People who have lost the right hand below the elbow need a working hand for the table, the kitchen and the office: to hold a glass, pinch, grip a key, point, and hook a handle. The product is a myoelectric prosthetic hand with its forearm socket. A rehabilitation clinic buys the arms one by one and fits each to one wearer. It also wants to demonstrate an arm by pressing a bare forearm on it, in a way that can't disturb a hand being worn.

The wearer has only one other hand, so that hand alone must be able to change the battery. One switch must cut all power. The forearm should show local craft work.

The product must be cheap for its kind. The maker is a small prosthetics workshop. Ten arms a year can't repay hard moulds, and one technician assembles them with hand tools.

| Need | Target or limit |
|---|---|
| Yearly volume | 10 |
| Limb | 195 mm girth at the socket's mouth, 80 mm inside; girth may shrink by a tenth |
| Wrist | usual adult size, 50 mm; turns 90° each way |
| Length, fingers straight | 450 mm at most |
| Width over palm and fingers, thumb aside | 90 mm at most |
| Mass | 850 g at most |
| Payload | 0.5 kg |
| Knock on a fingertip or thumb tip | 20 N |
| Brief press on the palm's edge | 135 N, twisting the wrist with 5 N m |
| Closing time, each digit, unloaded | 2 s at most |
| Wear on one charge | 8 h |
| Surroundings | indoors, 5 to 35 °C, sweat in the socket |

## Design

**What the loads ask**

The glass weighs 4.9 N. Hung in a hook grip, it puts 1.2 N on each finger. The harder cases are the 20 N knock at the end of a long lever and the 135 N press, 45 mm ahead of the wrist and 37 mm off its axis.

**1. Five digits, five motors**

Pointing and pinching need digits that move separately. I compare three places for the finger drives.
- In the fingers: a 28.5 mm gearmotor with 11 mm of thrust parts needs 39.5 mm. The usual first segment is 36 mm.
- In the forearm: tendons would have to cross a wrist that turns and comes off.
- In the palm: the knuckles are about 20 mm apart and a bought linear actuator is 15 mm wide. This fits, so it wins.

**2. A finger that folds from one rod**

Each rod pulls an 11 mm drag link on a pin 10.5 mm from the knuckle. The knuckle turns from -10° to 80° on 15 mm of the 20 mm stroke. A coupling link folds the middle joint about one to one, so no second motor is needed.

The least lever is 7.4 mm, with the finger closed.
- Rated: 40 N x 7.4 mm = 0.30 N m, or 0.27 after pin friction.
- Power off: the lead screw holds 35 N x 7.4 mm = 0.26 N m.
- Needed in the hook grip: 1.2 N x 131 mm = 0.16 N m. The 131 mm counts the outer segment twice, because both joints give way.

The first segment has two 1.5 mm aluminium cheeks on stainless pins, inside a printed ASA sleeve. Metal carries the load and the print gives the shape.

**3. Knocks that bypass the actuator**

At 12° backward, a pin in the cheeks meets the knuckle lug's chin. A 20 N knock on the middle of the fingertip puts about 240 N there, and at the very end about 390 N. That gives 390 / 2 / (3 x 1.5) = 43 MPa in each cheek's hole, where the aluminium yields near 275 MPa.

An M3 screw draws each lug back with 1.6 kN. On a printed seat this would be 40 MPa for good, and ASA would give way. The lugs therefore sit on one aluminium knuckle bar. Prising a lug off its upper edge takes 1.6 kN x 3.9 mm = 6 N m, and the knock brings 20 N x 96 mm = 1.9 N m.

**4. A thumb with its motor inside**

The thumb is 66 mm between its pins, long enough for the gearmotor. An M4 screw drives a brass nut, and a push link turns the thumb on its bracket. The thread locks itself. Stalled, it gives 95 N x 7 mm = 0.66 N m; a quarter of that, 0.16 N m, can be held for long. Half the glass on the thumb's rubber strip needs 2.5 N x 39 mm = 0.10 N m.

A ball thrust bearing passes the thrust into both side plates, so the gearbox only turns the screw. Near the open end the lever falls to 4.0 mm, and a knock brings 20 N x 122 mm / 4.0 mm = about 600 N. The bearing's static rating is 640 N.

Pinch and key grip need the thumb in two planes. A second gearmotor doesn't fit lengthwise in the 18 mm between the little finger's rear pin and the wrist hub. The other hand sets a 74° swivel instead, held by a slit clamp at 0.65 N m.

**5. A wrist set by hand**

A powered wrist would add mass, and its gears would have to hold 5 N m. I use sprung balls that drop into a hardened ring every 20°. With the O-ring's drag they hold an estimated 1.3 N m.

The aluminium hub runs in two plastic bushes. The front one carries 135 N x 65.9 / 15.2 = 585 N on 32 x 5 mm, which is 3.7 MPa. A hard press overruns the balls, and a pin then meets a dog-point screw. There 5 N m / 14.75 mm = 339 N, which bends the dog at 244 MPa. Plain stainless steel yields at about that, so both lock screws are of stainless steel of strength class 80, which yields at 600 MPa. They may have to be turned to order.

**6. An airtight cup inside a pierced forearm**

The forearm needs openings for battery, switch and leads, so one wall can't also hold suction. A separate PETG cup takes the limb. A silicone seal with two 54.4 mm lips closes on the 62 mm limb, and still does at 56 mm, after a tenth of the girth is lost. Arm and glass weigh 12.3 N, which over 3,020 mm² draws 4 kPa. This saves a harness.

A carbon laminate would make a thinner forearm but costs bench hours on each arm. The shell is printed in PETG with a wall of 3.7 mm over most of its length. Two panels of plant-fibre cloth lie flush in it as the craft finish.

**7. Two pairs of electrodes, one in charge**

The liner's pair reads the wearer. An outer pair serves demonstrations. A slide switch on the wrist board is to pass on only one pair; it isn't in the model yet.

**8. Supply and leads**

- Two lithium-ion cells give 7.4 V x 1.5 Ah = 11.1 Wh. At an estimated 1.2 W that is 9 h, before converter losses.
- The pack is bonded to its door. Thumb and finger pinch two paddles to draw it out. Latches of different width let it in one way only.
- A rocker switch in the front finger well cuts all power.
- A power lead and a signal lead coil through the hollow wrist. Its end stops make a slip ring needless.
- Leads in the socket have service loops, so the wrist board can be drawn out and unplugged.

**Making ten a year**

- Printed: palm, tray, sleeves, fingertips, thumb core and thumb tip in ASA; socket, cup and battery parts in PETG. Brass inserts take the screws that end in plastic.
- Laser-cut aluminium: cheeks, links and plates. Flat outlines need no tools, and the pivot holes are reamed.
- Milled: knuckle bar, lugs, thumb bracket and nut.
- Turned: hub, socket ring, front bush, detent ring and pins.
- Pressed in simple moulds: brim seal and rubber pads.
- Bought: actuators, gearmotor, electrodes, battery, valve, thrust bearing, rear bush, ball plungers, connectors and screws.

**Assembly and service**

1. Build each finger on its lug, and screw the lugs to the bar, which is bonded in the knuckle block.
2. Build the thumb, set it in the palm, and push its swivel pin in from the wrist end.
3. Lay in the actuators and screw the tray over them.
4. Slide in the knuckles, screw the bar from the sole, and pin the rods.
5. Fit the control board, back shell and hub.
6. Slide the socket ring over the hub, fit its lock screws, plug in the hand's leads and screw on the wrist board.
7. Fit panels, outer electrodes, battery holder and cup to the socket.
8. Plug in the socket's leads, push the hand home, and fit three cuff screws and two ball plungers.
9. Snap in the battery.

For service, the three screws and two plungers release the hand with its ring and board.

**Check against the brief**

| Target | Verdict |
|---|---|
| 10 a year | Met; no hard moulds, and one technician can screw, glue, solder, snap or press every joint with hand tools |
| Cheap for its kind | Not costed; parts and bench hours have to be priced before release |
| Limb, 195 mm girth, 80 mm inside | Met in size: 91 mm deep; suction to be tested on each wearer |
| Wrist 50 mm, 90° each way | Met: 50 mm ring, 102° |
| Length 450 mm | Met: about 404 mm |
| Width 90 mm | Met: about 79 mm |
| Mass 850 g | Met on the estimate of 750 g; to be weighed |
| Payload 0.5 kg | Met in the hook grip by calculation; a smooth glass to be tested |
| 20 N knock | The fingers' cheeks and lug joints hold by calculation; to be worked out: the 2 mm pins, which take over 200 N in a coupling link and about 600 N in the thumb's push link; to be tested: the printed palm, and the thumb, at 600 of 640 N |
| 135 N press | To be tested: the hub holds by calculation, at 135 N x 51 mm / 1,350 mm³ = 5 of 275 MPa in its groove, and so does the stop's dog, at 244 of 600 MPa, but the printed neck collar is estimated at 12 MPa, where printed ASA yields at an estimated 30 MPa |
| Closing in 2 s | Met: fingers 1.5 s, thumb 1.4 s |
| 8 h | To be tested; little is left after converter losses: 8 h x 1.2 W takes 9.6 of the 11.1 Wh. If the rest doesn't cover them, the pack must grow |
| 5 to 35 °C, sweat | Met at the wrist: at 5 °C the front bush keeps 0.05 mm of its 0.1 mm press fit, and an O-ring keeps sweat out. In the socket the cup holds the sweat; whether its glued valve and electrodes stay tight has to be tested |
| Battery by one hand | To be tried by wearers; one pinch releases the pack |
| One switch, demonstration, craft finish | Switch and finish met: the rocker breaks the battery's supply to everything, and two fibre panels show. Demonstration open until the slide switch is drawn |

**What I accept**

- The pinch is weak, an estimated 5.6 N at a fingertip. Stronger drives don't fit this palm at this price.
- The finger joints are unsealed plain bearings, so the hand mustn't be washed. For raw food the arm is to come with a box of thin throwaway gloves, still missing from its parts list; their drag on the fingers, and whether the closing joints nip holes in them, have to be tried before the hand touches any.
- A hard press turns the wrist to its stop.
- PLA softens near 60 °C. A glass of tea can be hotter, and a grip that gives way would scald, so the hand's printed pieces are of ASA, which softens near 100 °C but is weaker. The neck collar's 12 MPa come from load and shape and stay the same; at an estimated 30 MPa, printed ASA yields at 30 / 12 = 2.5 times that.
- The socket's PETG softens near 80 °C, and the battery's cells mustn't pass 60 °C, so the arm mustn't lie in a hot car.

design.py (build123d, millimetres) builds the pieces and their assembly, and ends with product, the parts list, where each made piece names the folder of its shop programs. Its other words: bodies: what moves as one, the first standing still; joins: how the copies of a body hold; joints: a tree, each at 0 in the pose drawn; stops: copies that meet at the end of a range; loops: pins that close a linkage; couples: gears, screws, belts and cables; followers: pushed along until they touch; cables: drawn only; order: each copy with the way it comes from, and how far; show: about six seconds of the product at work; stands: false if it is held, hung or bolted down; yearly: how many are made in a year; spec: the ratings, loads, sizes and flows of such a product; drives: what moves each axis; tools: tool points with their payload. Part 1 of 4:

FILE: design.py
"""Right myoelectric hand with its forearm socket: four linked fingers, a linked thumb on a swivel, and a detent wrist."""

import functools
import math
from collections import namedtuple
from itertools import accumulate

from build123d import *


# The arm's frame: x along the wrist axis toward the elbow, 0 at the back of the bright wrist ring; z up through the back of the hand.
AXIS_HEIGHT = 52.7  # the wrist axis over the table
PLAY = 0.2  # round what goes into a printed piece
RUN = 0.04  # off a turned pin that runs in a reamed hole
TIGHT, EASY = 0.02, 0.03  # in a press fit in metal; on a reamed hole that runs on a dowel
SHEET = 1.5  # cheeks, bridges and the thumb's coupling link
DOWEL, DOWEL_LENGTH = 2, 10  # at each end of a link
SLIT = 2.5  # sawn, for the end of a link
SCREW, SCREW_HOLE, SCREW_SEAT = 2.5, 2.9, 5.3  # M2.5 button heads, their holes and counterbores
M3, M3_HOLE, M3_SEAT, M3_SINK, M3_SUNK_HEAD = 3, 3.2, 6.3, 7, 6.72  # M3 screws: holes, counterbores, countersinks, and the head of ISO 10642
INSERT, INSERT_LENGTH = 3.5, 4  # brass heat-set inserts, M2.5
FILM = 0.15  # of glue
CLIP_PIN, CLIP_GROOVE, CLIP_WIDTH = 3, 2.3, 0.6  # pins held by an E-clip DIN 6799 2.3

# Palm: x, bow of the crown, shoulder y and z, bow of the side y and z, heel y and z, bow of the sole, lean of the back, scoop beside the thumb, blends at shoulder and heel
PALM_ROWS = [
    (-98, 31.0, 37.0, 17.5, 39.3, 3, 34.0, -14.5, -16.5, 1.3, 2.0, 4.5, 7.5),
    (-72, 31.5, 36.8, 17.5, 39.5, 2, 34.5, -15.5, -17.5, 1.2, 2.0, 4.5, 7.5),
    (-52, 30.0, 35.8, 17.0, 38.8, 1, 34.5, -16.5, -19.0, 1.0, 2.0, 4.5, 7.5),
    (-38, 28.5, 34.5, 16.5, 38.0, 1, 34.0, -17.0, -20.5, 0.8, 2.5, 5.0, 7.5),
    (-29, 27.0, 31.5, 16.5, 35.0, 0, 30.5, -17.5, -22.5, 0.6, 3.0, 6.0, 8.0),
    (-20, 25.8, 24.5, 17.3, 30.0, 0, 24.0, -18.0, -24.3, 0.3, 2.0, 8.0, 9.0),
    (-11, 25.4, 18.7, 18.0, 26.1, 0, 18.7, -18.0, -25.4, 0.0, 0.0, 9.5, 9.6),
    (-3, 25.4, 18.0, 18.0, 25.4, 0, 18.0, -18.0, -25.4, 0.0, 0.0, 9.6, 9.6),
]
PALM_WALL = 2.2
PARTING = 15  # the seam along the sides
SEAM_MIDDLE, SEAM_SIDES, SEAM_GAP = -77, -71, 0.5  # the bowed seam across the back
CORE_BACK, CORE_FLOOR, CORE_RIB = -78.5, -11.9, 2.4  # the knuckle bar stands on this floor inside the palm, with its back on a rib
CORE_SOLE = [(-31.4, 3, 3), (-24.5, -7.5, 3), (-15, CORE_FLOOR + 3, 3), (26, CORE_FLOOR + 3, 3), (31.4, -5.5, 3)]
CORE_SECTION = [*CORE_SOLE, (34.4, PARTING + 1, 0), (-34.4, PARTING + 1, 0)]
BAR_SECTION = [*CORE_SOLE, (32.4, 13.5, 2), (12, 17.7, 2), (-13, 17.7, 2), (-32.4, 15.5, 2)]
BAR_STEPS = (-36, -19.2, 0.3, 19.5, 36)  # between them lie its seats for the four fingers
WINDOW_UNDER, WINDOW_TOP, WINDOW_CORNER = -3.8, 4.2, 2  # round each rod
SOLE_SCREWS, SOLE_SEAT, SOLE_THREAD = [(-82, -11), (-82, 2), (-82, 15)], CORE_FLOOR - 2, 7
TONGUE_HALF, TONGUE_UNDER, TONGUE_TOP, TONGUE_END = 7, 20.2, 22, -82  # of the back shell
BUTTON = (-35, 0)  # the grip button in the back
HOLLOW_X, HOLLOW_ROLL, HOLLOW_FLOOR, HOLLOW_RADIUS = -46.5, -130, 29.2, 75  # the thumb's root lies in this hollow of the heel in the key grip

# Fingers: knuckle, splay toward the little finger's side, first segment, outer segment, curl as they lie, then the actuator's offset to the thumb side and its motor above (1) or below the rod
Finger = namedtuple("Finger", "knuckle splay length tip curl offset motor")
FIRST, LONG_FIRST, SHORT_FIRST, TIP, SHORT_TIP = 36, 40, 33.5, 45.5, 42
FINGERS = {
    "index": Finger((-95, -29.7, 9.5), 0, FIRST, TIP, 0, -5.7, 1),
    "middle": Finger((-98, -9.5, 12.5), 0, LONG_FIRST, TIP, 2, -1.1, -1),
    "ring": Finger((-97.5, 11, 10.5), 1.5, FIRST, TIP, 4, 1.7, -1),
    "little": Finger((-92.5, 30.3, 5.5), 3, SHORT_FIRST, SHORT_TIP, 0, 3.7, 1),
}
KNUCKLE_RANGE = (-10, 80)
JOINT_PIN, JOINT_HEAD, JOINT_HEAD_HEIGHT = 4, 4.8, 1.4
ANCHOR = (7.5, 40)  # the coupling link's pin in the lug: radius and angle from the knuckle
TIP_CRANK = (7.5, -62)  # its pin in the tip plates
DRIVE_CRANK = (10.5, -50)  # the drive pin in the cheeks
STOP_CRANK, BACK_STOP = (7, -13), -12  # a second pin in the cheeks meets the lug's chin at this curl
DRAG_LENGTH, ROD_DROP = 11, 9
LINK_SHEET, LINK_END, LINK_WAIST, TIP_SHEET = 2, 2.2, 1.6, 3
BUSH, BUSH_END = 3, 2.8  # a sleeve keeps the tip plates apart, and the coupling link runs on it
LUG_HALF, LUG_BACK, LUG_BOSS, LUG_NOSE, LUG_SLIT_X = 5, -4.5, 4, 3, 1
TENON_HALF, TENON_ROOT, TENON_SCREW_Z, TENON_THREAD = 3, 1.6, 3.3, 8
HORN_ROWS = [(LUG_BACK, 4.9, 15.6), (-1, 4.2, 13.8), (3, 3.1, 10.8), (5.6, 2.0, 8.0)]  # x, half width, top
HORN_TAIL = [(-17, 2.0, 11.8), (-11, 3.8, 14.0), HORN_ROWS[0]]
HORN_END = 4.3
FIST_BACK = -11  # the palm's front stands back so far from the knuckles, to let the fingers fold
CHEEK_IN, CHEEK_END = 5.2, 3.6
CHEEK_OUT = CHEEK_IN + SHEET
BRIDGE_BACK, BRIDGE_WIDTH = 10.5, 4  # behind the middle joint
DRIVE_PIN, DRIVE_SPIGOT = 4, 3
SHELL_HALF, SHELL_TOP, SHELL_EAR = 8.6, 7.4, 4.3
NOTCH_HALF, KNUCKLE_NOTCH, MIDDLE_NOTCH, NOTCH_BEVEL = 5.4, 12.6, 7.8, 1.2
TIP_BEND = 20  # the outer segment's built-in bend
TIP_DISC, CROSS_PIN, CROSS_PIN_LENGTH = 5.3, (18, -3.8), 14  # the pin shows on both sides
# Outer segment, along the line from its pin to its tip: share of its length, half width, underside, top
TIP_ROWS = [(-0.1, 7.8, -8.5, 5.0), (0.13, 8.1, -8.4, 7.6), (0.3, 7.9, -6.8, 8.7), (0.48, 7.5, -5.4, 8.7), (0.68, 7.0, -5.8, 7.6), (0.84, 6.6, -6.4, 6.3)]
PAD_LENGTH, PAD_BACK = 19, -3.2  # the black rubber pad lies flush under the fingertip

# Finger actuator, PQ12 class, from its rear eye: 3 mm eyes, 42 apart when drawn in
REAR_EYE, EYE, ROD, ROD_LENGTH, TAB_HALF, REAR_PIN_LENGTH = -61.7, 3, 6, 30, 2.5, 12
CASE_FROM, CASE_TO, CASE_HALF, CASE_TOP = 4.5, 39.5, 7.5, 14
ROD_GRIP = ROD + PLAY + LINK_SHEET + 0.1  # between the rod pin's head and its clip
ROD_PIN_ENDS = 0.75  # its head, and what stands beyond its clip

# Board tray and control board
TRAY_TOP, TRAY_THICK, TRAY_FOOT = 13.2, 2, 4
TRAY_SCREWS = [(-27.5, -1), (-26, 15.5)]
BOARD_THICK = 1.2
BOARD_CENTRE = (-40, 5)
BOARD_OUTLINE = [(-23, -18.5, 2), (23, -19.5, 1), (22, 7, 2), (10, 19, 2), (-23, 19, 2)]
BOARD_SCREWS = [(11.5, -15.5), (11.5, 3), (-9, 4.5)]
# Plugs: place on the board, turn of the mouth from +x, and side of the board
ACTUATOR_PLUGS = [(-22.3, -14.4 + 9.8 * k, 180, 1) for k in range(4)]
THUMB_PLUG, POWER_INLET, SIGNAL_INLET = (20.5, -15.2, 0, -1), (19.8, -4.5, 0, -1), (20.5, 4.7, 0, -1)
TRAY_RELIEFS, TRAY_RELIEF_DEPTH = [(-25.5, -5, 5.5), (-23.5, 5.5, 20)], 2.6  # from x on, between two y: 0.8 clear of the headers under the board and of their pads

# Thumb: it swivels about a line along x; its own frame has the base pin at the origin, X to the tip, Y outward
SWIVEL_Y, SWIVEL_Z, SWIVEL_DROP, SWIVEL_RANGE = -15, -9.5, 27, (-4, 70)
SWIVEL_PIN, SWIVEL_PIN_LENGTH, SWIVEL_BORE_LENGTH, SWIVEL_KEY_X, SWIVEL_KEY_LENGTH = 5, 24, 32, 13.3, 12  # a dowel across the pin keeps it from turning in the palm
HUB_BACK, HUB_FRONT = 16.3, 29.1
WALL_BACK, WALL_FRONT = HUB_BACK - PLAY, HUB_FRONT + PLAY
# The bracket is slit and clamps its greased pin: the screw, set to 1.6 kN on a conical spring washer, gives 0.65 N m
CLAMP_AT, CLAMP_SCREW, CLAMP_HOLE, CLAMP_BORE, CLAMP_SEAT, CLAMP_WASHER, CLAMP_SLIT, CLAMP_SLIT_Y = (24.4, 5.2), 3, 3.2, 7.5, -3.8, 0.7, 1, 16
GROOVE_X, GROOVE_Y, GROOVE_BEND, GROOVE_WIDTH, GROOVE_DEPTH, GROOVE_FAN = 18.7, 8, 7, 2, 2.2, (10, 40)  # the lead's way under the bracket; it fans out beside the base pin
JIG_HOLE, JIG_DEPTH = (19, 14), 2.5
THUMB_BASE = (28, 23.5)  # the base pin, ahead of the wrist and out from the swivel
THUMB_SPREAD, THUMB_LENGTH, THUMB_RANGE = 32, 66, (-33, 27)
THUMB_HALF = 6.5  # between the plates
BRACKET_HALF, TONGUE_STEP = THUMB_HALF - PLAY, 4.6
PUSH_CRANK = (7.2, 106)  # the bracket's outer pin, from the base pin
THUMB_ANCHOR = (4.3, 117)  # the coupling link's pin in the bracket
THUMB_TIP_CRANK = (7.5, -60)
PUSH_LENGTH, NUT_PIN_Y, NUT_EAR, NUT_FRONT, NUT_REAR, NUT_IN, NUT_UNDER, NUT_TOP = 16.5, 6.8, 2.5, -9, -3.5, -3.6, -5.9, 3.7
BRACKET_SLIT_Y, NUT_SLIT_Y = 25.8, 3.3  # the push link lies in the screw's plane, in a slit at each end
NUT_KEY, KEY_END, KEY_PLAY = 5, 1, 0.15  # the key runs in the bottom plate and keeps the link's moment off the screw
MAGNET, MAGNET_THICK, MAGNET_X, MAGNET_Z = 2, 1, -6.2, 2  # in the nut, for the home switch
LEAD_Y, LEAD_Z, LEAD_SCREW, LEAD_PITCH, LEAD_LENGTH = -0.5, -1.3, 4, 0.7, 23
MOTOR_FACE, MOTOR_LENGTH, MOTOR_WIDTH, MOTOR_HEIGHT = 30, 28.5, 12, 10  # N20 section
# On the screw, from the motor on: collar nut, thrust washer, motor plate, thrust ball bearing F4-9M, collar nut
COLLAR, THRUST_WASHER, END_FLOAT, MOTOR_SHEET, BEARING, BEARING_WIDTH, RACE = 2, 0.5, 0.05, 2.5, 9, 4, 1.2
MOTOR_PLATE_X = MOTOR_FACE - PLAY - COLLAR - THRUST_WASHER - END_FLOAT - MOTOR_SHEET
COLLAR_X = MOTOR_PLATE_X - BEARING_WIDTH - COLLAR
MOTOR_TABS, MOTOR_TAB = (-5.2, 4.5), 2.5
PLATE_BOSS = 4
PLATE_OUTLINE = [(0, 0, PLATE_BOSS), (7.5, -5.4, 3), (14, -7.2, 3), (49.5, -6.2, 4), (61.5, -7, -3), (THUMB_LENGTH, 0, 4), (60, 3.8, 3.2), (16, 3.5, 4), (5, 2.4, 4)]
PLATE_SCREWS = [(15, -8.1), (60.7, 4.2)]
STRIP_X, STRIP_Y, STRIP_LENGTH, STRIP_WIDTH, STRIP_THICK = 39, -10.9, 26, 8, 2  # rubber, let into the core's inner side
PANEL_THICK, PANEL_INSET, THUMB_HEAD, THUMB_DIMPLE = 1, 0.45, 5, 1.6
TOP_SHEET, BOTTOM_SHEET = 2.5, 2  # the top plate takes the screws, the bottom plate the nut's key
HEAD_RECESS, HEAD_RECESS_DEPTH = 4.5, 1  # the screws' heads are let into the bottom plate
# A heel on the bottom plate meets a dowel in the bracket at the open end: the way it faces, its lever and its corner
HEEL_ANGLE, HEEL_LEVER, HEEL_CORNER, THUMB_STOP, THUMB_STOP_LENGTH, THUMB_STOP_DEPTH = 190, 5, 1, 3, 8, 7
THUMB_TOP, THUMB_BOTTOM = THUMB_HALF + TOP_SHEET, -THUMB_HALF - BOTTOM_SHEET
THUMB_GRIP = THUMB_TOP - THUMB_BOTTOM + PLAY
ANCHOR_DOWEL_LENGTH = 6  # it ends over the bracket's slit
# Thumb tip, from its pin: x, inner and outer side, half thickness
THUMB_TIP_ROWS = [(1, -8.2, 4.4, 7.6), (8, -7.8, 4.2, 7.5), (15, -7.2, 3.2, 7.0), (23.5, -6.0, 1.9, 6.0)]
THUMB_TIP_LENGTH, THUMB_TIP_ROOT = 29.5, 4.1
THUMB_PAD_AT, THUMB_PAD_SLANT = (13, -5), 6  # the flat back of its rubber pad

# Wrist
NECK_END, NECK_SEAT, NECK_COLLAR, SPIGOT_END, FLANGE = -3, 34.1, 41.6, -11, 49.5
NECK_SCREW_X, NECK_SCREW_SEAT, NECK_SCREW_ANGLES = -7.5, 22.3, (38, -38, 158, -158)
NECK_SCREW_HOLE, NECK_SCREW_DEPTH = 2.6, 7  # the collar's holes are drilled close in a jig, so that all four screws bear
JOURNAL, REAR_JOURNAL, JOURNAL_END, WRIST_BORE, SPIGOT_BORE, SPIGOT_MOUTH = 32, 24, 24.5, 20, 24, 2
# The hub runs in two plastic bushes: 135 N across the palm press them with 3.7 MPa, and a push of 135 N presses the front one's flange with 0.6 MPa
FRONT_BUSH, FRONT_BUSH_END, THRUST_FACE, THRUST_X = 35, 8.2, 38, 0.05
BUSH_TIGHT = 0.1  # the acetal bush stays tight in its ring in the cold; pressing it in closes its bore by as much
BUSH_SEAT, BUSH_BORE = FRONT_BUSH + BUSH_TIGHT, JOURNAL + BUSH_TIGHT
REAR_BUSH, REAR_BUSH_X, REAR_BUSH_LENGTH, REAR_LIP = 27, 17.9, 6, 25.5
SEAL_X, SEAL_WIDTH, SEAL_FLOOR, SEAL_BORE, SEAL_CORD, SEAL_LEAD = 2.2, 2, 29.5, 29, 1.5, 0.8  # greased O-ring 29 x 1.5, squeezed 17%: it drags with 0.3 N m
LOCK_X, LOCK_FRONT, LOCK_BACK, LOCK_FLOOR, LOCK_ANGLE = 11, 8.5, 12.5, 27, 114  # the hard detent ring is the groove's rear flank, and takes a pull with 0.15 of end play
LOCK_SCREW, LOCK_LENGTH, LOCK_DOG, LOCK_DOG_LENGTH, LOCK_SEAT, LOCK_SPOT = 4, 6, 2.8, 2.5, 22.3, 6  # DIN 922: the heads are tight in counterbores, the dogs clear the groove's floor
WRIST_STOP, WRIST_STOP_LENGTH, WRIST_STOP_X = 3, 6, (LOCK_FRONT + LOCK_BACK) / 2  # a dowel in the lock screws' groove
# Two sprung balls of 17 N drop into holes round a hardened, greased ring, and hold the wrist with 1 N m more at every 20 degrees
DETENT_RING, DETENT_BORE, DETENT_WIDTH, DETENT_ROOM, DETENT_KEY_LENGTH = 31.6, REAR_JOURNAL + 0.1, 5, 32.4, 5
DETENT_X, DETENT_ANGLE, DETENT_STEP, DETENT_HOLE, DETENT_EDGE, DETENT_DEPTH, DETENT_BALL = LOCK_BACK + DETENT_WIDTH / 2, 160, 20, 2.4, 0.1, 0.8, 3
PLUNGER, PLUNGER_LENGTH, PLUNGER_STROKE = 5, 12, 0.9
WRIST_RANGE = 102
RING, RING_FRONT, LIGHT_THICK = 50, 3.2, 2  # the usual adult wrist of 50
RING_CIRCLE, LAMP_HOLE, LAMP_ANGLES, RING_SCREW_ANGLES = 20.5, 4, (45, 135, 225, 315), (0, 90, 180)
CUFF_SCREWS, CUFF_SEAT, CUFF_THREAD = [(120, 20.5), (-120, 20.5), (180, 6.5)], 27.4, 6.5  # with these and the plungers out, the hand draws ring and board out of the cuff
WRIST_BOARD, SPACER_LENGTH = 47, 3
BATTERY_PLUG, SWITCH_PLUG = (-11, 9, 180, 1), (4, 8, 0, 1)
ELECTRODE_PLUGS = [(13, 14, -45, 1), (-16, -8.5, 90, 1), (19, 6.6, 270, 1), (-9.2, -5, 180, 1)]  # the outer pair, then the liner's
POWER_OUTLET, SIGNAL_OUTLET = (0, -4, 180, -1), (-1.5, 3, 0, -1)

SOCKET_ROWS = ((6, 0, 0, 28.8), (22, 0.8, 0.5, 30.1), (50, 2.6, 0.2, 29.8), (80, 5, -1.3, 30.8), (120, 7.7, -6, 34.6), (160, 9.5, -11.3, 37.8), (190, 9.5, -14.7, 37.4), (222, 9, -18.3, 34.3))
SOCKET_WALL = 3.7  # 3.2 under the panels
SOCKET_ROOM = (*((x, y, z, radius - SOCKET_WALL) for x, y, z, radius in SOCKET_ROWS[:6]), (188, 9.5, -14.5, 34.4), (206, 9.2, -16.5, 30.5), (226, 9, -18.8, 29.5))
CUFF, CUFF_FRONT, CUFF_BACK, CUFF_MOUTH = 59.4, 0.5, 9.5, 52.5
BRIM, BRIM_TILT, BRIM_BORE = (214, 9.1, -17.4), 6.5, 66.4
LINER_SEAT, LINER_DEPTH, LINER_WALL, LINER_BEAD, LINER_TOP = BRIM_BORE / 2 - 0.15, 90, 1.6, 68, 2
BRIM_SEAL, HEM = 0.8, 1  # the seal's wall, which is the tan line round the brim, and its hem before it is squeezed to the same
LIP_BORE, LIP_ROOTS, LIP_ROOT, LIP_RISE = 54.4, (-4.6, -10), 1.4, 3.2
VENT_WIDTH, VENT_DEPTH = 1.5, 0.6
RIB_Z, RIB_WIDTH = -66, 10  # here a rib of the shell holds the liner a second time
LINER_ROWS = [(0, LINER_SEAT, LINER_SEAT), (-10, LINER_SEAT, LINER_SEAT), (-38, 31.3, 30), (RIB_Z, 28.5, 25)]  # depth, half width, half height
LINER_SCREW_ANGLES, LINER_BOSS, LINER_BOSS_TOP, LINER_SCREW_SEAT = (145, 215), 7.5, 31.3, 33.5
VALVE_ANGLE, VALVE_HOLE, VALVE_HEAD, VALVE_SEAT = 180, 8, 12, 27
SKIN_Z, SKIN_TILT, SKIN_RADII, SKIN_THICK, SKIN_PLUG_X, SKIN_PLUG_HEIGHT = -45, 7, (29.8, 30.3), 4, -10, 2  # a flat electrode in the liner under each outer one reads the wearer
# Fibre panels: roll from the top toward the little finger's side, skew, from and to along the arm, middle across, width
Panel = namedtuple("Panel", "roll skew start end middle width")
THUMB_SIDE_PANEL, LITTLE_SIDE_PANEL = Panel(-60, 0, 52, 195, -2.5, 43), Panel(90, 3.5, 52, 174, -3, 42)
PLY, RESIN = 0.5, 0.03
ELECTRODES = [((177, 9.5, -13.2), 18, 38.8), ((159, 9.4, -11.2), -126, 38.3)]
ELECTRODE_LENGTH, ELECTRODE_WIDTH, ELECTRODE_HEIGHT, ELECTRODE_CORNER, ELECTRODE_SEAM, ELECTRODE_TILT, BAR_PITCH = 27, 18, 9.5, 3, 5.5, 5, 8
LEAD_SLOT, RIBBON_PITCH = -22, 1.27
# Battery holder, under the socket
HOLDER_AT, HOLDER_TILT, HOLDER_SLEW = (73, 3.8, -1.7), 4, 3
HOLDER_FRONT, HOLDER_BACK, HOLDER_HALF, HOLDER_FACE, HOLDER_FLANGE, HOLDER_WALL = -39, 50, 12, -17, 3, 1.8
HOLDER_SCREWS, HOLDER_SEAT, HOLDER_LEDGE = [(-19.6, -8), (45.4, 8)], HOLDER_FACE + 1.5, HOLDER_FACE + HOLDER_FLANGE
BATTERY_X, BATTERY_LENGTH, BATTERY_WIDTH, BATTERY_HEIGHT, DOOR_FLOOR = 13, 53, 16.5, 34.6, -25
BATTERY_Z = DOOR_FLOOR + FILM
CONTACT_X, CONTACT_HEIGHT, CONTACT_STRIP, CONTACT_EYE, CONTACT_BOSS = 10, 3, 0.3, -3.2, 6.5
TAG_Y, TAG_WIDTH, TAG_HEIGHT, TAG_LEAD = 5.5, 3, 5, 3.6  # each contact's solder tag stands through the roof, and keeps it from turning
SWITCH_X = -30.5  # the rocker lies across the floor of the front finger well
FINGER_WELL = [(45, -23.5, 0), (45, -50, 0), (66, -50, 0), (55, -29.5, 6)]  # the rear one, in the shell
# A latch at each end of the pack: turn, its two sides, and the height of its grip. Their widths differ, so the pack goes in one way only
LATCHES = [(0, -8, 2, -31.5), (180, -4, 2, -26.5)]
POST, POST_TOP, LATCH_GAP, LATCH_THICK, BARB, PADDLE = 1.8, 9.5, 2.4, 2.2, 0.8, 16
LATCH_X = BATTERY_LENGTH / 2 + 0.1 + POST + LATCH_GAP + LATCH_THICK


def polar(radius, angle):
    return Vector(radius * math.cos(math.radians(angle)), radius * math.sin(math.radians(angle)))


def heading(vector):
    return math.degrees(math.atan2(vector.Y, vector.X))


def xy(vector):
    return vector.X, vector.Y


def outline(*circles):
    """The face inside a band that runs anticlockwise round circles (x, y, radius); it passes a negative radius on the other side."""
    spans = []
    for a, b in zip(circles, circles[1:] + circles[:1]):
        step = Vector(b[:2]) - Vector(a[:2])
        out = polar(1, heading(step) - math.degrees(math.acos((a[2] - b[2]) / step.length)))
        spans.append((Vector(a[:2]) + out * a[2], Vector(b[:2]) + out * b[2]))
    edges = []
    for (start, end), (onward, _) in zip(spans, spans[1:] + spans[:1]):
        edges.append(Edge.make_line(start, end))
        if (onward - end).length > 1e-6:
            edges.append(Edge.make_tangent_arc(end, end - start, onward))
    return Face(Wire(edges))


def grown(circles, by):
    return [(x, y, radius + by) for x, y, radius in circles]


def block(x0, x1, y0, y1, z0, z1):
    return Solid.make_box(x1 - x0, y1 - y0, z1 - z0, Plane((x0, y0, z0)))


def rod(diameter, z0, z1):
    return Solid.make_cylinder(diameter / 2, z1 - z0, Plane((0, 0, z0)))


def eased(rows, count):
    """Rows at even steps, on curves that pass through the given ones and never overshoot them."""
    steps = [math.hypot(b[0] - a[0], max(abs(v - u) for u, v in zip(a[1:], b[1:]))) for a, b in zip(rows, rows[1:])]
    rates = [[(v - u) / h for u, v in zip(a, b)] for a, b, h in zip(rows, rows[1:], steps)]
    slopes = [rates[0], *([2 * p * q / (p + q) if p * q > 0 else 0 for p, q in zip(a, b)] for a, b in zip(rates, rates[1:])), rates[-1]]
    marks, out = [0, *accumulate(steps)], []
    for i in range(count):
        s = marks[-1] * i / (count - 1)
        k = max(j for j in range(len(steps)) if marks[j] <= s)
        t, h = (s - marks[k]) / steps[k], steps[k]
        out.append([(1 + 2 * t) * (1 - t) ** 2 * a + t * (1 - t) ** 2 * h * p + t * t * (3 - 2 * t) * b + t * t * (t - 1) * h * q for a, b, p, q in zip(rows[k], rows[k + 1], slopes[k], slopes[k + 1])])
    return out


def oval(x, y0, y1, z0, z1, mid, upper=0.56, lower=0.56):
    """A section across X, widest at the height mid. upper, lower: 0.55 is an ellipse, 0.9 nearly square."""
    y, edges = (y0 + y1) / 2, []
    for side, z, full in ((y1, z1, upper), (y0, z1, upper), (y0, z0, lower), (y1, z0, lower)):
        points = [(x, side, mid), (x, side, mid + (z - mid) * full), (x, y + (side - y) * full, z), (x, y, z)]
        edges.append(Edge.make_bezier(*(points if len(edges) % 2 == 0 else points[::-1])))
    return Wire(edges)


def domed(rows, end):
    """Rows (x, y0, y1, z0, z1), closed by a dome that reaches x = end."""
    x, y0, y1, z0, z1 = rows[-1]
    y, z = (y0 + y1) / 2, (z0 + z1) / 2
    return rows + [(x + (end - x) * math.sqrt(1 - f * f), y + (y0 - y) * f, y + (y1 - y) * f, z + (z0 - z) * f, z + (z1 - z) * f) for f in (0.93, 0.8, 0.65, 0.5, 0.35, 0.2, 0.08)]


# ---- Skins


def palm_corners(row):
    _, crown, shoulder_y, shoulder_z, side_y, side_z, heel_y, heel_z, sole, lean, scoop = row[:11]
    little_side = [(heel_y, heel_z), (side_y, side_z), (shoulder_y, shoulder_z - lean)]
    thumb_side = [(-shoulder_y, shoulder_z + lean), (-side_y, side_z), (scoop - heel_y, heel_z + 0.7 * scoop)]
    return [Vector(*p) for p in ((0, sole), *little_side, (0, crown), *thumb_side)]


@functools.cache
def palm_skin(wall=0):
    """The palm as one smooth solid: a crowned back, bowed sides and sole, and blends between them. With wall: the room inside."""
    rows, sections = eased(PALM_ROWS, 20), []
    for k, row in enumerate(rows):
        before, after = rows[max(k - 1, 0)], rows[min(k + 1, len(rows) - 1)]
        outer, corners, joints = palm_corners(row), [], []
        for i, (p, a, b) in enumerate(zip(outer, palm_corners(before), palm_corners(after))):
            u, v = (p - outer[i - 1]).normalized(), (outer[(i + 1) % 8] - p).normalized()
            inward = Vector(-u.Y - v.Y, u.X + v.X) / (1 + u.dot(v))
            corners.append(p + inward * wall * math.hypot(1, (b - a).dot(inward.normalized()) / (after[0] - before[0])))
        blends = {1: row[12], 3: row[11], 5: row[11], 7: row[12]}
        for i in range(8):
            sharp, bow = (i, (i + 1) % 8) if i % 2 else (i + 1, i)
            joints.append(corners[sharp] + (corners[bow] - corners[sharp]).normalized() * (blends[sharp] - 0.42 * wall))
        sections.append(Wire([Edge.make_bezier(*((row[0], p.X, p.Y) for p in (joints[i - 1], corners[i], joints[i]))) for i in range(8)]))
    return Solid.make_loft(sections)


@functools.cache
def shell_skin(length):
    rows = [(-6, -12.5, 0.94), (16, -12.4, 0.94), (length - 8, -9.3, 0.72), (length + 6, -8.5, 0.66)]
    return Solid.make_loft([oval(x, -SHELL_HALF, SHELL_HALF, z0, SHELL_TOP, 0.6, 0.62, full) for x, z0, full in eased(rows, 14)])


@functools.cache
def tip_skin(length):
    rows = domed([(share * length, -half, half, z0, z1) for share, half, z0, z1 in TIP_ROWS], length)
    return Solid.make_loft([Rot(Y=TIP_BEND) * oval(*row, (row[3] + row[4]) / 2, 0.6, 0.6) for row in eased(rows, 30)])


@functools.cache
def thumb_tip_skin():
    rows = domed([(x, y0, y1, -half, half) for x, y0, y1, half in THUMB_TIP_ROWS], THUMB_TIP_LENGTH)
    return Solid.make_loft([oval(*row, 0, 0.6, 0.6) for row in eased(rows, 24)])


def horn(rows):
    """The ridge over a knuckle."""
    return Solid.make_loft([oval(x, -half, half, 4, top, 5.5, 0.5, 0.5) for x, half, top in rows])


@functools.cache
def socket_skin(under=0, rows=SOCKET_ROWS):
    """The forearm as one smooth solid, so far under its surface."""
    return Solid.make_loft([Wire.make_circle(radius - under, Plane((x, y, z), x_dir=(0, 0, -1), z_dir=(1, 0, 0))) for x, y, z, radius in eased(rows, 16)])


@functools.cache
def liner_skin(under=0):
    """The cup, round at its mouth and oval further in, so that it doesn't turn on the limb."""
    rows = domed([(z, under - wide, wide - under, under - high, high - under) for z, wide, high in LINER_ROWS], under - LINER_DEPTH)
    return Solid.make_loft([ALONG.inverse() * oval(*row, 0, 0.552, 0.552) for row in eased(rows, 30)])


# ---- Frames and linkages

ARM = Pos(0, 0, AXIS_HEIGHT)
ALONG = Rot(Y=90) * Rot(Z=90)  # a round piece of the wrist: Z along the arm, Y up
BOARD = Pos(*BOARD_CENTRE, TRAY_TOP)
RING_BOARD = ALONG * Pos(Z=JOURNAL_END + SPACER_LENGTH)
SWIVEL = Pos(0, SWIVEL_Y, SWIVEL_Z) * Rot(X=SWIVEL_DROP) * Rot(Z=180)  # X ahead along the swivel, Y out along the bracket
THUMB = SWIVEL * Pos(*THUMB_BASE) * Rot(Z=THUMB_SPREAD)
THUMB_TIP = THUMB * Pos(THUMB_LENGTH)
LINER = Pos(BRIM) * Rot(Y=BRIM_TILT) * ALONG
HOLDER = Pos(HOLDER_AT) * Rot(Z=HOLDER_SLEW) * Rot(Y=HOLDER_TILT)
FLIP = Rot(X=180)


def radial(angle, x, radius):
    """On a circle round the wrist axis, so far from the top toward the little finger's side, with Z outward."""
    return Rot(X=-angle) * Pos(x, 0, radius)


def liner_place(angle, radius, z=RIB_Z):
    """In the liner's frame, with Z outward."""
    return ALONG.inverse() * radial(angle, z, radius)


SKIN_PLACES = [liner_place(roll, radius, SKIN_Z) * Rot(Y=-SKIN_TILT) for (_, roll, _), radius in zip(ELECTRODES, SKIN_RADII)]


def electrode_place(centre, roll, seat):
    return Pos(centre) * Rot(Y=ELECTRODE_TILT) * radial(roll, 0, seat)


def panel_place(panel):
    return Rot(X=-panel.roll) * Rot(Z=panel.skew)


def plug_place(x, y, turn, side):
    return Pos(x, y, BOARD_THICK * (side > 0)) * Rot(Z=turn) * Rot(X=0 if side > 0 else 180)


def finger_place(finger):
    """A finger's frame: the knuckle pin at the origin, X to the tip, Y to the thumb, Z to the back of the hand."""
    return Pos(finger.knuckle) * Rot(Z=180 - finger.splay)


def beside(point, y, side=1):
    """At a point of a finger's side view, y from its middle, with Z across the finger toward that side."""
    return Pos(point[0], y, point[1]) * Rot(X=-90 * side)


def upright(y, thickness):
    """A flat piece that stands in a finger, its middle at y."""
    return Pos(0, y + thickness / 2, 0) * Rot(X=90)


def coupling_length(length):
    return round((Vector(length, 0) + polar(*TIP_CRANK) - polar(*ANCHOR)).length, 2)


def middle_joint(length, curl):
    """How far the coupling link bends the middle joint when the knuckle is curled so far."""
    reach, crank = Vector(length, 0) - polar(ANCHOR[0], ANCHOR[1] + curl), TIP_CRANK[0]
    return TIP_CRANK[1] - heading(reach) + math.degrees(math.acos((coupling_length(length) ** 2 - reach.length**2 - crank**2) / (2 * reach.length * crank)))


def rod_eye(curl):
    pin = polar(DRIVE_CRANK[0], DRIVE_CRANK[1] - curl)
    return Vector(pin.X - math.sqrt(DRAG_LENGTH**2 - (pin.Y + ROD_DROP) ** 2), -ROD_DROP)


def outboard(finger):
    return -math.copysign(1, finger.offset)


Pose = namedtuple("Pose", "lug first tip link drag rod case")


@functools.cache
def pose(finger):
    """Where the parts of a finger lie."""
    lug, bend = ARM * finger_place(finger), middle_joint(finger.length, finger.curl)
    anchor, eye = polar(*ANCHOR), rod_eye(finger.curl)
    crank = polar(finger.length, -finger.curl) + polar(TIP_CRANK[0], TIP_CRANK[1] - finger.curl - bend)
    drive = polar(DRIVE_CRANK[0], DRIVE_CRANK[1] - finger.curl)
    link_y = finger.offset + outboard(finger) * (ROD / 2 + PLAY + LINK_SHEET / 2)
    return Pose(
        lug=lug,
        first=lug * Rot(Y=finger.curl),
        tip=lug * Rot(Y=finger.curl) * Pos(finger.length) * Rot(Y=bend),
        link=lug * Pos(anchor.X, 0, anchor.Y) * Rot(Y=-heading(crank - anchor)),
        drag=lug * Pos(eye.X, link_y, eye.Y) * Rot(Y=-heading(drive - eye)),
        rod=lug * Pos(eye.X, finger.offset, eye.Y),
        case=ARM * actuator_place(finger) * Rot(X=0 if finger.motor > 0 else 180),
    )


def actuator_place(finger):
    return finger_place(finger) * Pos(REAR_EYE, finger.offset, -ROD_DROP)


def push_pin(close=0):
    """The bracket's outer pin in the thumb's frame, with the thumb closed so far."""
    return polar(PUSH_CRANK[0], PUSH_CRANK[1] - THUMB_SPREAD + close)


def nut_x(close=0):
    pin = push_pin(close)
    return pin.X + math.sqrt(PUSH_LENGTH**2 - (pin.Y - NUT_PIN_Y) ** 2)


LINK_ROOT = polar(THUMB_ANCHOR[0], THUMB_ANCHOR[1] - THUMB_SPREAD)
LINK_REACH = Vector(THUMB_LENGTH, 0) + polar(*THUMB_TIP_CRANK) - LINK_ROOT
NUT = THUMB * Pos(nut_x())
MOTOR = THUMB * Pos(MOTOR_FACE, LEAD_Y, LEAD_Z) * Rot(Y=-90) * Rot(Z=90)
THUMB_LINK = THUMB * Pos(*xy(LINK_ROOT), BRACKET_HALF - SHEET) * Rot(Z=heading(LINK_REACH))
MOTOR_PLATE = THUMB * Pos(MOTOR_PLATE_X) * Plane.YZ.location
THRUST = MOTOR * Pos(Z=MOTOR_FACE - MOTOR_PLATE_X)
HOME = Pos(nut_x(THUMB_RANGE[0]) + MAGNET_X, NUT_IN - 0.4, MAGNET_Z) * Rot(X=90)  # in the thumb's frame
PUSH_LINK = THUMB * Pos(*xy(push_pin()), LEAD_Z - LINK_SHEET / 2) * Rot(Z=heading(Vector(nut_x(), NUT_PIN_Y) - push_pin()))


# ---- Fingers


LUG_TOP, TENON_X = polar(*ANCHOR).Y + LUG_NOSE, FIST_BACK
LUG_OUTLINE = [(LUG_BACK, -3.5, 0), (0, 0, LUG_BOSS), (*xy(polar(STOP_CRANK[0], STOP_CRANK[1] - BACK_STOP)), -DRIVE_PIN / 2), (8, 3, 1.2), (*xy(polar(*ANCHOR)), LUG_NOSE),
               (TENON_X, LUG_TOP, 0), (TENON_X, 0, 0), (LUG_BACK - TENON_ROOT, -TENON_ROOT, -TENON_ROOT)]
LUG_PLAN = [(TENON_X - 0.5, -NOTCH_HALF, 0), (3.7, 0, NOTCH_HALF), (TENON_X - 0.5, NOTCH_HALF, 0)]
TENON_END = Pos(TENON_X, 0, TENON_SCREW_Z) * Rot(Y=-90)


def make_knuckle_lug():
    """It carries the finger, and its chin takes a backward knock: 20 N on the fingertip are 240 N there.
    Its screw, set to 1.6 kN, draws the tenon's end onto the knuckle bar: that joint stays shut up to 2.8 N m, and the knock brings 1.9."""
    with BuildPart() as lug:
        with BuildSketch(Plane.XZ):
            add(outline(*LUG_OUTLINE))
            Circle(JOINT_PIN / 2, mode=Mode.SUBTRACT)
            with Locations(polar(*ANCHOR)):
                Circle((DOWEL - TIGHT) / 2, mode=Mode.SUBTRACT)
        extrude(amount=LUG_HALF, both=True)
        with BuildSketch():  # the nose is round, like the shell's notch
            add(outline(*LUG_PLAN))
        extrude(amount=20, both=True, mode=Mode.INTERSECT)
        with Locations(Pos(), FLIP):  # the tenon's shoulders
            add(block(TENON_X, LUG_BACK, TENON_HALF, LUG_HALF, -10, 10), mode=Mode.SUBTRACT)
        add(block(LUG_SLIT_X, 12, -SLIT / 2, SLIT / 2, -10, 10), mode=Mode.SUBTRACT)  # the coupling link's bright end shows in this slit
        add(TENON_END * rod(M3, -TENON_THREAD, 0), mode=Mode.SUBTRACT)
        add(TENON_END * rod(2.5, -TENON_THREAD - 1, 0), mode=Mode.SUBTRACT)
    return lug.part


def make_knuckle_cap():
    with BuildPart() as cap:
        add(horn(HORN_ROWS))
        add(block(LUG_BACK + PLAY, HORN_END, -6, 6, LUG_TOP, 20), mode=Mode.INTERSECT)
    return cap.part


def cheek_outline(length):
    return [(0, 0, CHEEK_END), (*xy(polar(*DRIVE_CRANK)), 3.2), (12.5, -5.4, 3.6), (20, -CHEEK_END - 4, -4), (length, 0, CHEEK_END)]


def cheek(length):
    """A side of the first segment: a pivot at each end, the drive and stop pins and a curved slot in its belly, and a notch for the bridge."""
    with BuildPart() as plate:
        with BuildSketch():
            add(outline(*cheek_outline(length)))
            with Locations((0, 0), (length, 0)):
                Circle(JOINT_PIN / 2, mode=Mode.SUBTRACT)
            with Locations(polar(*DRIVE_CRANK), polar(*STOP_CRANK)):
                Circle(DRIVE_SPIGOT / 2, mode=Mode.SUBTRACT)
            SlotArc(Edge.make_circle(13.3, start_angle=-28, end_angle=-12), 2, mode=Mode.SUBTRACT)
            with Locations((length - BRIDGE_BACK, CHEEK_END)):
                Rectangle(BRIDGE_WIDTH + PLAY, 2 * SHEET, mode=Mode.SUBTRACT)
        extrude(amount=SHEET)
    return plate.part


def make_finger_cheek():
    return cheek(FIRST)


def make_long_finger_cheek():
    return cheek(LONG_FIRST)


def make_short_finger_cheek():
    return cheek(SHORT_FIRST)


def make_bridge():
    """Its tabs lie in the cheeks' notches, and its shoulders keep the cheeks apart."""
    with BuildPart() as bridge:
        with BuildSketch():
            Rectangle(BRIDGE_WIDTH, 2 * CHEEK_OUT)
            Rectangle(BRIDGE_WIDTH + 1.6, 2 * CHEEK_IN - 0.1)
        extrude(amount=SHEET)
    return bridge.part


def finger_shell(length):
    """The black sleeve of the first segment; the heads of the two joint pins hold it."""
    room = CHEEK_OUT + PLAY
    with BuildPart() as shell:
        add(shell_skin(length))
        with BuildSketch(Plane.XZ):  # an ear round each pin
            add(outline((0, 0, SHELL_EAR), (6.5, -7, 2.6), (16.8, -9.6, 0), (16.8, -13.4, 0), (length - 2, -5.6, -1), (length, 0, SHELL_EAR), (length - 5, 9, 0), (8, 9, 0)))
        extrude(amount=SHELL_HALF + 1, both=True, mode=Mode.INTERSECT)
        with BuildSketch(Plane.XZ):  # way for the cheeks
            Polygon((-6, -15), (17.4, -15), (17.4, -5.4), (length + 6, -5.4), (length + 6, CHEEK_END + PLAY), (-6, CHEEK_END + PLAY), align=None)
        extrude(amount=room, both=True, mode=Mode.SUBTRACT)
        add(block(0, length, -2, 2, -7, SHELL_TOP - 1.5), mode=Mode.SUBTRACT)  # way for the coupling link
        add(block(length - 11.5, length, -2, 2, -15, 0), mode=Mode.SUBTRACT)
        for x, reach in ((-KNUCKLE_NOTCH, KNUCKLE_NOTCH), (length + MIDDLE_NOTCH, MIDDLE_NOTCH)):  # a notch with a bevelled edge over each joint
            for z, taper in ((0, 0), (SHELL_TOP - NOTCH_BEVEL, -40)):
                with BuildSketch(Plane((x, 0, z))):
                    SlotOverall(4 * reach, 2 * NOTCH_HALF)
                extrude(amount=SHELL_TOP + 1 - z, taper=taper, mode=Mode.SUBTRACT)
        with BuildSketch(Plane.XZ):  # swing of the tip plates
            with Locations((length, 0)):
                Circle(TIP_CRANK[0] + 3)
            Rectangle(4 * length, 20, align=(Align.CENTER, Align.MIN), mode=Mode.SUBTRACT)
        extrude(amount=NOTCH_HALF, both=True, mode=Mode.SUBTRACT)
        with BuildSketch(Plane.XZ):
            with Locations((0, 0), (length, 0)):
                Circle(JOINT_HEAD / 2 + 0.1)
        extrude(amount=SHELL_HALF + 1, both=True, mode=Mode.SUBTRACT)
    return shell.part


def make_finger_shell():
    return finger_shell(FIRST)


def make_long_finger_shell():
    return finger_shell(LONG_FIRST)


def make_short_finger_shell():
    return finger_shell(SHORT_FIRST)


def link(circles, length, thickness, holes=(DOWEL + EASY, DOWEL + EASY)):
    """A flat bar with an eye at each end."""
    with BuildPart() as bar:
        with BuildSketch():
            add(outline(*circles))
            for x, hole in zip((0, length), holes):
                with Locations((x, 0)):
                    Circle(hole / 2, mode=Mode.SUBTRACT)
        extrude(amount=thickness)
    return bar.part


def coupling_link(length):
    """Its waist passes the middle joint's pin."""
    span, y = coupling_length(length), LINK_WAIST + 6
    return link([(0, 0, LINK_END), (4, -y, -6), (span - 4.8, -y, -6), (span, 0, BUSH_END), (span - 4.8, y, -6), (4, y, -6)], span, LINK_SHEET, (DOWEL + EASY, BUSH + EASY))


def make_coupling_link():
    return coupling_link(FIRST)


def make_long_coupling_link():
    return coupling_link(LONG_FIRST)


def make_short_coupling_link():
    return coupling_link(SHORT_FIRST)


def make_drag_link():
    return link([(0, 0, 2.9), (DRAG_LENGTH, 0, 3.4)], DRAG_LENGTH, LINK_SHEET, (CLIP_PIN, DRIVE_PIN))


TIP_PLATE_OUTLINE = [(0, 0, TIP_DISC), (*xy(polar(*TIP_CRANK)), 2.5), (9.5, -8, -2), (*CROSS_PIN, 2.4)]


def make_tip_plate():
    """One of the two bright plates of a middle joint; its tang carries the fingertip."""
    with BuildPart() as plate:
        with BuildSketch():
            add(outline(*TIP_PLATE_OUTLINE))
            Circle(JOINT_PIN / 2, mode=Mode.SUBTRACT)
            with Locations(polar(*TIP_CRANK)):
                Circle((DOWEL - TIGHT) / 2, mode=Mode.SUBTRACT)
            with Locations(CROSS_PIN):
                Circle((DOWEL + EASY) / 2, mode=Mode.SUBTRACT)
        extrude(amount=TIP_SHEET)
    return plate.part


def pad_zone(grow=0):
    return block(-grow, 30, -10, 10, 0, 10)


def pad_place(length):
    """The flat back of a fingertip's pad, with Z into the rubber."""
    return Rot(Y=TIP_BEND) * Pos(length - PAD_LENGTH, 0, PAD_BACK) * FLIP


def pad(skin, place):
    with BuildPart() as rubber:
        add(place.inverse() * skin)
        add(pad_zone(), mode=Mode.INTERSECT)
    return rubber.part


def make_finger_pad():
    return pad(tip_skin(TIP), pad_place(TIP))


def fingertip(length):
    with BuildPart() as tip:
        add(tip_skin(length))
        add(pad_place(length) * pad_zone(0.1), mode=Mode.SUBTRACT)
        with BuildSketch(Plane.XZ):  # its back clears the first segment from open to shut
            Polygon((-12, -20), (13, -20), (4.2, -2), (3.2, 3), (3.2, 12), (-12, 12), align=None)
            Circle(SHELL_EAR + 0.4)
        extrude(amount=10, both=True, mode=Mode.SUBTRACT)
        for side in (1, -1):  # pockets for the tangs
            with BuildSketch(Plane.XZ.offset(side * (LUG_HALF - TIP_SHEET / 2))):
                add(outline((0, 0, TIP_DISC + 0.1), (0, -10, 0), (7, -9.6, 0), (9.5, -6.3, 0), (*CROSS_PIN, 2.55)))
            extrude(amount=TIP_SHEET / 2 + 0.15, both=True, mode=Mode.SUBTRACT)
        with BuildSketch(Plane.XZ):  # room for the coupling link's end
            add(outline((0, 0, TIP_DISC), (0, -12, 0), (*xy(polar(*TIP_CRANK)), 3.6)))
        extrude(amount=LUG_HALF - 1, both=True, mode=Mode.SUBTRACT)
        with BuildSketch(Plane.XZ):
            with Locations(CROSS_PIN):
                Circle(DOWEL / 2)
        extrude(amount=10, both=True, mode=Mode.SUBTRACT)
    return tip.part


def make_fingertip():
    return fingertip(TIP)


def make_short_fingertip():
    return fingertip(SHORT_TIP)


def turned(*profile):
    """A round piece from its half section (radius, z)."""
    with BuildPart() as piece:
        with BuildSketch(Plane.XZ):
            Polygon(*profile, align=None)
        revolve(axis=Axis.Z)
    return piece.part


JOINT_PIN_LENGTH, JOINT_PIN_THREAD, KEY, KEY_PILOT = 2 * CHEEK_OUT + 0.1, 7, 1.5, 2.2


def make_joint_pin():
    """A barrel pin: a head on one side of the finger, a screw on the other; one size of key fits both."""
    with BuildPart() as pin:
        add(rod(JOINT_HEAD, 0, JOINT_HEAD_HEIGHT))
        chamfer(pin.edges().sort_by(Axis.Z)[-1], 0.5)
        add(rod(JOINT_PIN - RUN, -JOINT_PIN_LENGTH, 0))
        chamfer(pin.edges().sort_by(Axis.Z)[0], 0.3)
        with Locations(Pos(Z=-JOINT_PIN_LENGTH) * FLIP):
            add(rod(SCREW, -JOINT_PIN_THREAD, 0), mode=Mode.SUBTRACT)
            add(rod(2.05, -JOINT_PIN_THREAD - 1.5, 0), mode=Mode.SUBTRACT)
        with BuildSketch():
            RegularPolygon(KEY / 2, 6, major_radius=False)
        extrude(amount=JOINT_HEAD_HEIGHT, mode=Mode.SUBTRACT)
        add(rod(KEY, JOINT_HEAD_HEIGHT - KEY_PILOT, 0), mode=Mode.SUBTRACT)
    return pin.part


def make_drive_pin():
    """A shouldered pin between the cheeks; a second one in each finger is its stop."""
    with BuildPart() as pin:
        add(rod(DRIVE_SPIGOT + TIGHT, -CHEEK_OUT, CHEEK_OUT))
        chamfer(pin.edges().filter_by(GeomType.CIRCLE), 0.3)
        add(rod(DRIVE_PIN - RUN, -CHEEK_IN, CHEEK_IN))
    return pin.part


def clip_pin(head, grip, ends=1):
    """A headed pin with a groove for its E-clip."""
    groove = CLIP_WIDTH + 0.1
    with BuildPart() as pin:
        add(rod(head, 0, ends))
        add(rod(CLIP_PIN - RUN, -grip - groove - ends, 0))
        chamfer([pin.edges().sort_by(Axis.Z)[k] for k in (0, -1)], 0.3)
        add(rod(head, -grip - groove, -grip), mode=Mode.SUBTRACT)
        add(rod(CLIP_GROOVE, -grip - groove, -grip))
    return pin.part


def make_rod_pin():
    return clip_pin(JOINT_HEAD, ROD_GRIP, ROD_PIN_ENDS)

# ---- Palm


def finger_room():
    """All that lies ahead of the palm's front, with room for the fingers to fold."""
    with BuildPart() as room:
        for finger in FINGERS.values():
            half, place = 10.5, finger_place(finger)
            wide = [-half - 6 * (finger is FINGERS["little"]), half + 6 * (finger is FINGERS["index"])]
            with Locations(place):
                add(block(LUG_BACK, 12, *wide, -40, 30))
                add(block(FIST_BACK, 12, *wide, -40, -LUG_BOSS))
            for y0, y1 in ((wide[0], -LUG_HALF), (LUG_HALF, wide[1])):
                with BuildSketch(Plane(place * beside((0, 0), y1, -1))):
                    Polygon((FIST_BACK, -7.4), (LUG_BACK, -7.4), (LUG_BACK, 2), align=None)
                extrude(amount=y1 - y0)
    return room.part


def ahead_of_seam(gap):
    with BuildPart() as zone:
        with BuildSketch():
            with BuildLine():
                seam = ThreePointArc((SEAM_SIDES + gap, -40), (SEAM_MIDDLE + gap, 0), (SEAM_SIDES + gap, 40))
                Polyline(seam @ 1, (-110, 40), (-110, -40), seam @ 0)
            make_face()
        extrude(amount=40, both=True)
    return zone.part


def neck_screw_holes(size):
    with BuildPart() as holes:
        with Locations(*(radial(angle, NECK_SCREW_X, NECK_SCREW_SEAT) for angle in NECK_SCREW_ANGLES)):
            add(rod(size, -NECK_SCREW_DEPTH, 0))
            add(rod(SCREW_SEAT - 0.3, 0, 5))
    return holes.part


def case_section(grow=0):
    return outline(*grown([(2 - CASE_HALF, 2 - CASE_HALF, 2), (CASE_HALF - 2, 2 - CASE_HALF, 2), (CASE_HALF - 4, CASE_TOP - 4, 4), (4 - CASE_HALF, CASE_TOP - 4, 4)], grow))


COLLAR_FRONT = SPIGOT_END - PLAY
SWIVEL_SEAT = Pos(COLLAR_FRONT, SWIVEL_Y, SWIVEL_Z) * Rot(X=heading(Vector(SWIVEL_Y, SWIVEL_Z))) * Rot(Y=-90)  # the pin's rear end: Z ahead, Y away from the wrist axis
SWIVEL_KEY = Pos(Z=SWIVEL_KEY_X + COLLAR_FRONT) * Rot(Y=90)


def swivel_room(start, end, grow):
    """What the thumb's bracket sweeps; its two flat sides are the swivel's stops."""
    half, (flat, opposed) = BRACKET_HALF + grow, SWIVEL_RANGE
    with BuildPart() as room:
        with BuildSketch(Plane(SWIVEL * Plane.YZ.offset(start).location)):
            Circle(half + 1.7)
            add(outline((0, 0, half), *((*xy(polar(40, -angle)), half) for angle in (opposed, (flat + opposed) / 2, flat))))
        extrude(amount=end - start)
    return room.part


def thumb_hollow(grow=0):
    return radial(HOLLOW_ROLL, HOLLOW_X, HOLLOW_FLOOR + HOLLOW_RADIUS) * Rot(X=90) * rod(2 * (HOLLOW_RADIUS + grow), -25, 25)


def palm_fittings():
    """Ribs, beds and bosses inside the palm."""
    with BuildPart() as fittings:
        add(swivel_room(-COLLAR_FRONT, WALL_FRONT + 8.3, 2))
        for finger in FINGERS.values():
            under = -CASE_HALF if finger.motor > 0 else -CASE_TOP
            with Locations(actuator_place(finger)):
                add(block(-4.5, CASE_FROM - PLAY, -8.3, 8.3, -40, EYE / 2))  # bed of the rear pin
                add(block(CASE_TO - 9, CASE_TO - 5, -9 - 5 * (finger.motor > 0), 9 + 5 * (finger.motor > 0), -40, under + 1.2))  # saddle
        with Locations(*TRAY_SCREWS):
            add(rod(8, -30, TRAY_FOOT))
        add(block(-30, -24.5, SWIVEL_Y, 40, -30, -4))  # a web ties the swivel's housing, both bosses and the far wall
        add(thumb_hollow(PALM_WALL))
        add(palm_skin(PALM_WALL / 2), mode=Mode.INTERSECT)
    return fittings.part


@functools.cache
def make_palm_shell():
    with BuildPart() as palm:
        add(palm_skin())
        add(palm_skin(PALM_WALL) & block(CORE_BACK + CORE_RIB, COLLAR_FRONT, -50, 50, -50, 50), mode=Mode.SUBTRACT)
        split(bisect_by=Plane.XY.offset(PARTING), keep=Keep.BOTTOM)
        with Locations(ALONG):  # the collar closes round the hub, under the back shell
            add(rod(NECK_COLLAR, COLLAR_FRONT, NECK_END))
        add(palm_fittings())
        add(thumb_hollow(), mode=Mode.SUBTRACT)
        with BuildSketch(Plane.YZ.offset(CORE_BACK)):  # pocket and rib for the knuckle bar
            add(outline(*((y, max(z, CORE_FLOOR + radius), radius) for y, z, radius in grown(CORE_SECTION, PLAY))))
        extrude(amount=-25, mode=Mode.SUBTRACT)
        with BuildSketch(Plane.YZ.offset(CORE_BACK)):
            add(outline((-31.2, 1, 3), (-28, -3, 3), (28, -5.5, 3), (31.2, -4, 3), (34.2, 2, 0), (31.5, 5, 0), (31.5, PARTING + 1, 0), (-31.5, PARTING + 1, 0), (-31.5, 7, 0), (-34.2, 4, 0)))
        extrude(amount=3, mode=Mode.SUBTRACT)
        add(finger_room(), mode=Mode.SUBTRACT)
        with Locations(*((x, y, SOLE_SEAT) for x, y in SOLE_SCREWS)):
            add(rod(M3_HOLE, 0, 3), mode=Mode.SUBTRACT)
            add(rod(M3_SEAT, -6, 0), mode=Mode.SUBTRACT)
        for finger in FINGERS.values():
            place = actuator_place(finger)
            with BuildSketch(Plane(place * Rot(X=0 if finger.motor > 0 else 180) * Plane.YZ.offset(CASE_FROM - PLAY).location)):
                add(case_section(PLAY))
            extrude(amount=CASE_TO - CASE_FROM + 2 * PLAY, mode=Mode.SUBTRACT)
            with Locations(place):
                add(block(CASE_FROM - PLAY, CASE_TO + PLAY, -CASE_HALF - 0.3, CASE_HALF + 0.3, 0, 30), mode=Mode.SUBTRACT)
                add(block(-5, CASE_FROM, -TAB_HALF - PLAY, TAB_HALF + PLAY, -EYE - PLAY, 5), mode=Mode.SUBTRACT)
            with BuildSketch(Plane(place * Plane.XZ.location)):
                add(outline((0, 0, EYE / 2 + 0.05), (0, 20, EYE / 2 + 0.7)))
                Polygon((0, -0.8), (3, 2.2), (-3, 2.2), align=None)  # lead-in
            extrude(amount=REAR_PIN_LENGTH / 2 + PLAY, both=True, mode=Mode.SUBTRACT)
        with Locations(*((x, y, TRAY_FOOT) for x, y in TRAY_SCREWS)):
            add(rod(INSERT, -INSERT_LENGTH - 1, 0), mode=Mode.SUBTRACT)
        add(swivel_room(WALL_BACK, WALL_FRONT, 0.05), mode=Mode.SUBTRACT)
        flat, opposed = (SWIVEL * Rot(X=-end) * block(0, 50, -30, 7.7, -30, 30) for end in SWIVEL_RANGE)  # the walls end square to both stops
        add(swivel_room(WALL_BACK - 1.2, WALL_FRONT + 6.5, 0.05) - (flat & opposed), mode=Mode.SUBTRACT)
        with Locations(SWIVEL_SEAT):  # the swivel's pin and its key come in through the collar
            half = SWIVEL_KEY_LENGTH / 2 + PLAY
            add(rod(SWIVEL_PIN, 0, SWIVEL_BORE_LENGTH), mode=Mode.SUBTRACT)
            add(rod(SWIVEL_PIN + 2 * PLAY, -10, 0), mode=Mode.SUBTRACT)
            add(block(-half, half, -4, DOWEL / 2 + PLAY, -10, 0), mode=Mode.SUBTRACT)
            add(block(-half, half, -DOWEL / 2, DOWEL / 2, 0, SWIVEL_KEY.position.Z + DOWEL / 2), mode=Mode.SUBTRACT)
        with BuildSketch(Plane(SWIVEL * Plane.YZ.offset(GROOVE_X).location)):  # the thumb's lead swings in this window
            Polygon((0, 0), *(xy(polar(13, angle)) for angle in (135, 185, 235)), align=None)
        extrude(amount=GROOVE_WIDTH / 2 + 0.5, both=True, mode=Mode.SUBTRACT)
        with Locations(ALONG):
            add(turned((0, COLLAR_FRONT), (NECK_SEAT / 2, COLLAR_FRONT), (NECK_SEAT / 2, NECK_END - 0.5), (NECK_SEAT / 2 + 0.5, NECK_END), (0, NECK_END)), mode=Mode.SUBTRACT)
        add(neck_screw_holes(NECK_SCREW_HOLE), mode=Mode.SUBTRACT)
    return palm.part


@functools.cache
def make_back_shell():
    with BuildPart() as back:
        add(palm_skin())
        add(palm_skin(PALM_WALL) & block(-90, COLLAR_FRONT, -50, 50, -50, 50), mode=Mode.SUBTRACT)
        split(bisect_by=Plane.XY.offset(PARTING), keep=Keep.TOP)
        add(ahead_of_seam(SEAM_GAP), mode=Mode.SUBTRACT)
        with BuildSketch(Plane.XZ):  # the tongue hooks under the knuckle block
            Polygon((TONGUE_END, TONGUE_UNDER + 0.6), (CORE_BACK, TONGUE_UNDER), (-73, TONGUE_UNDER), (-68, 23.8), (SEAM_MIDDLE + 1.2, 23.8), (SEAM_MIDDLE + 1.2, TONGUE_TOP), (TONGUE_END, TONGUE_TOP), align=None)
        extrude(amount=TONGUE_HALF, both=True)
        with Locations(ALONG):
            add(rod(NECK_COLLAR + 0.1, COLLAR_FRONT - 1, 0), mode=Mode.SUBTRACT)
        add(neck_screw_holes(SCREW_HOLE), mode=Mode.SUBTRACT)
        with Locations(BUTTON):
            add(rod(4.2, PARTING, 30), mode=Mode.SUBTRACT)
    return back.part


def bar_front(finger, y):
    """The x of the bar's seat for a finger, which is square to that finger."""
    splay = math.radians(finger.splay)
    return finger.knuckle[0] + ((y - finger.knuckle[1]) * math.sin(splay) - TENON_X) / math.cos(splay)


def bar_back(finger):
    """Where the line of a lug's screw leaves the bar's back, with Z outward."""
    return finger_place(finger) * Pos((finger.knuckle[0] - CORE_BACK) / math.cos(math.radians(finger.splay)), 0, TENON_SCREW_Z) * Rot(Y=-90)


def rod_window(finger):
    """From and to across the hand, under and top. The outer fingers' are open at the side."""
    side, z = outboard(finger), finger.knuckle[2] - ROD_DROP
    edges = [(finger_place(finger) * Pos(TENON_X - 3, finger.offset + y * side)).position.Y for y in (-6, 7.2 + 7 * (finger.motor > 0))]
    return *sorted(edges), z + WINDOW_UNDER, z + WINDOW_TOP


BAR_SEATS = list(zip(FINGERS.values(), BAR_STEPS, BAR_STEPS[1:]))


def bar_blank(grow=0):
    """The bar without its holes. With grow: its bed in the knuckle block, with twice that room beside each step."""
    with BuildPart() as blank:
        with BuildSketch(Plane.YZ.offset(CORE_BACK)):
            add(outline(*grown(BAR_SECTION, grow)))
        extrude(amount=-10)
        with BuildSketch():
            Polygon(*((bar_front(finger, y) - grow, y + math.copysign(2 * grow, y)) for finger, *ends in BAR_SEATS for y in ends), (CORE_BACK, BAR_STEPS[-1]), (CORE_BACK, BAR_STEPS[0]), align=None)
        extrude(amount=30, both=True, mode=Mode.INTERSECT)
    return blank.part
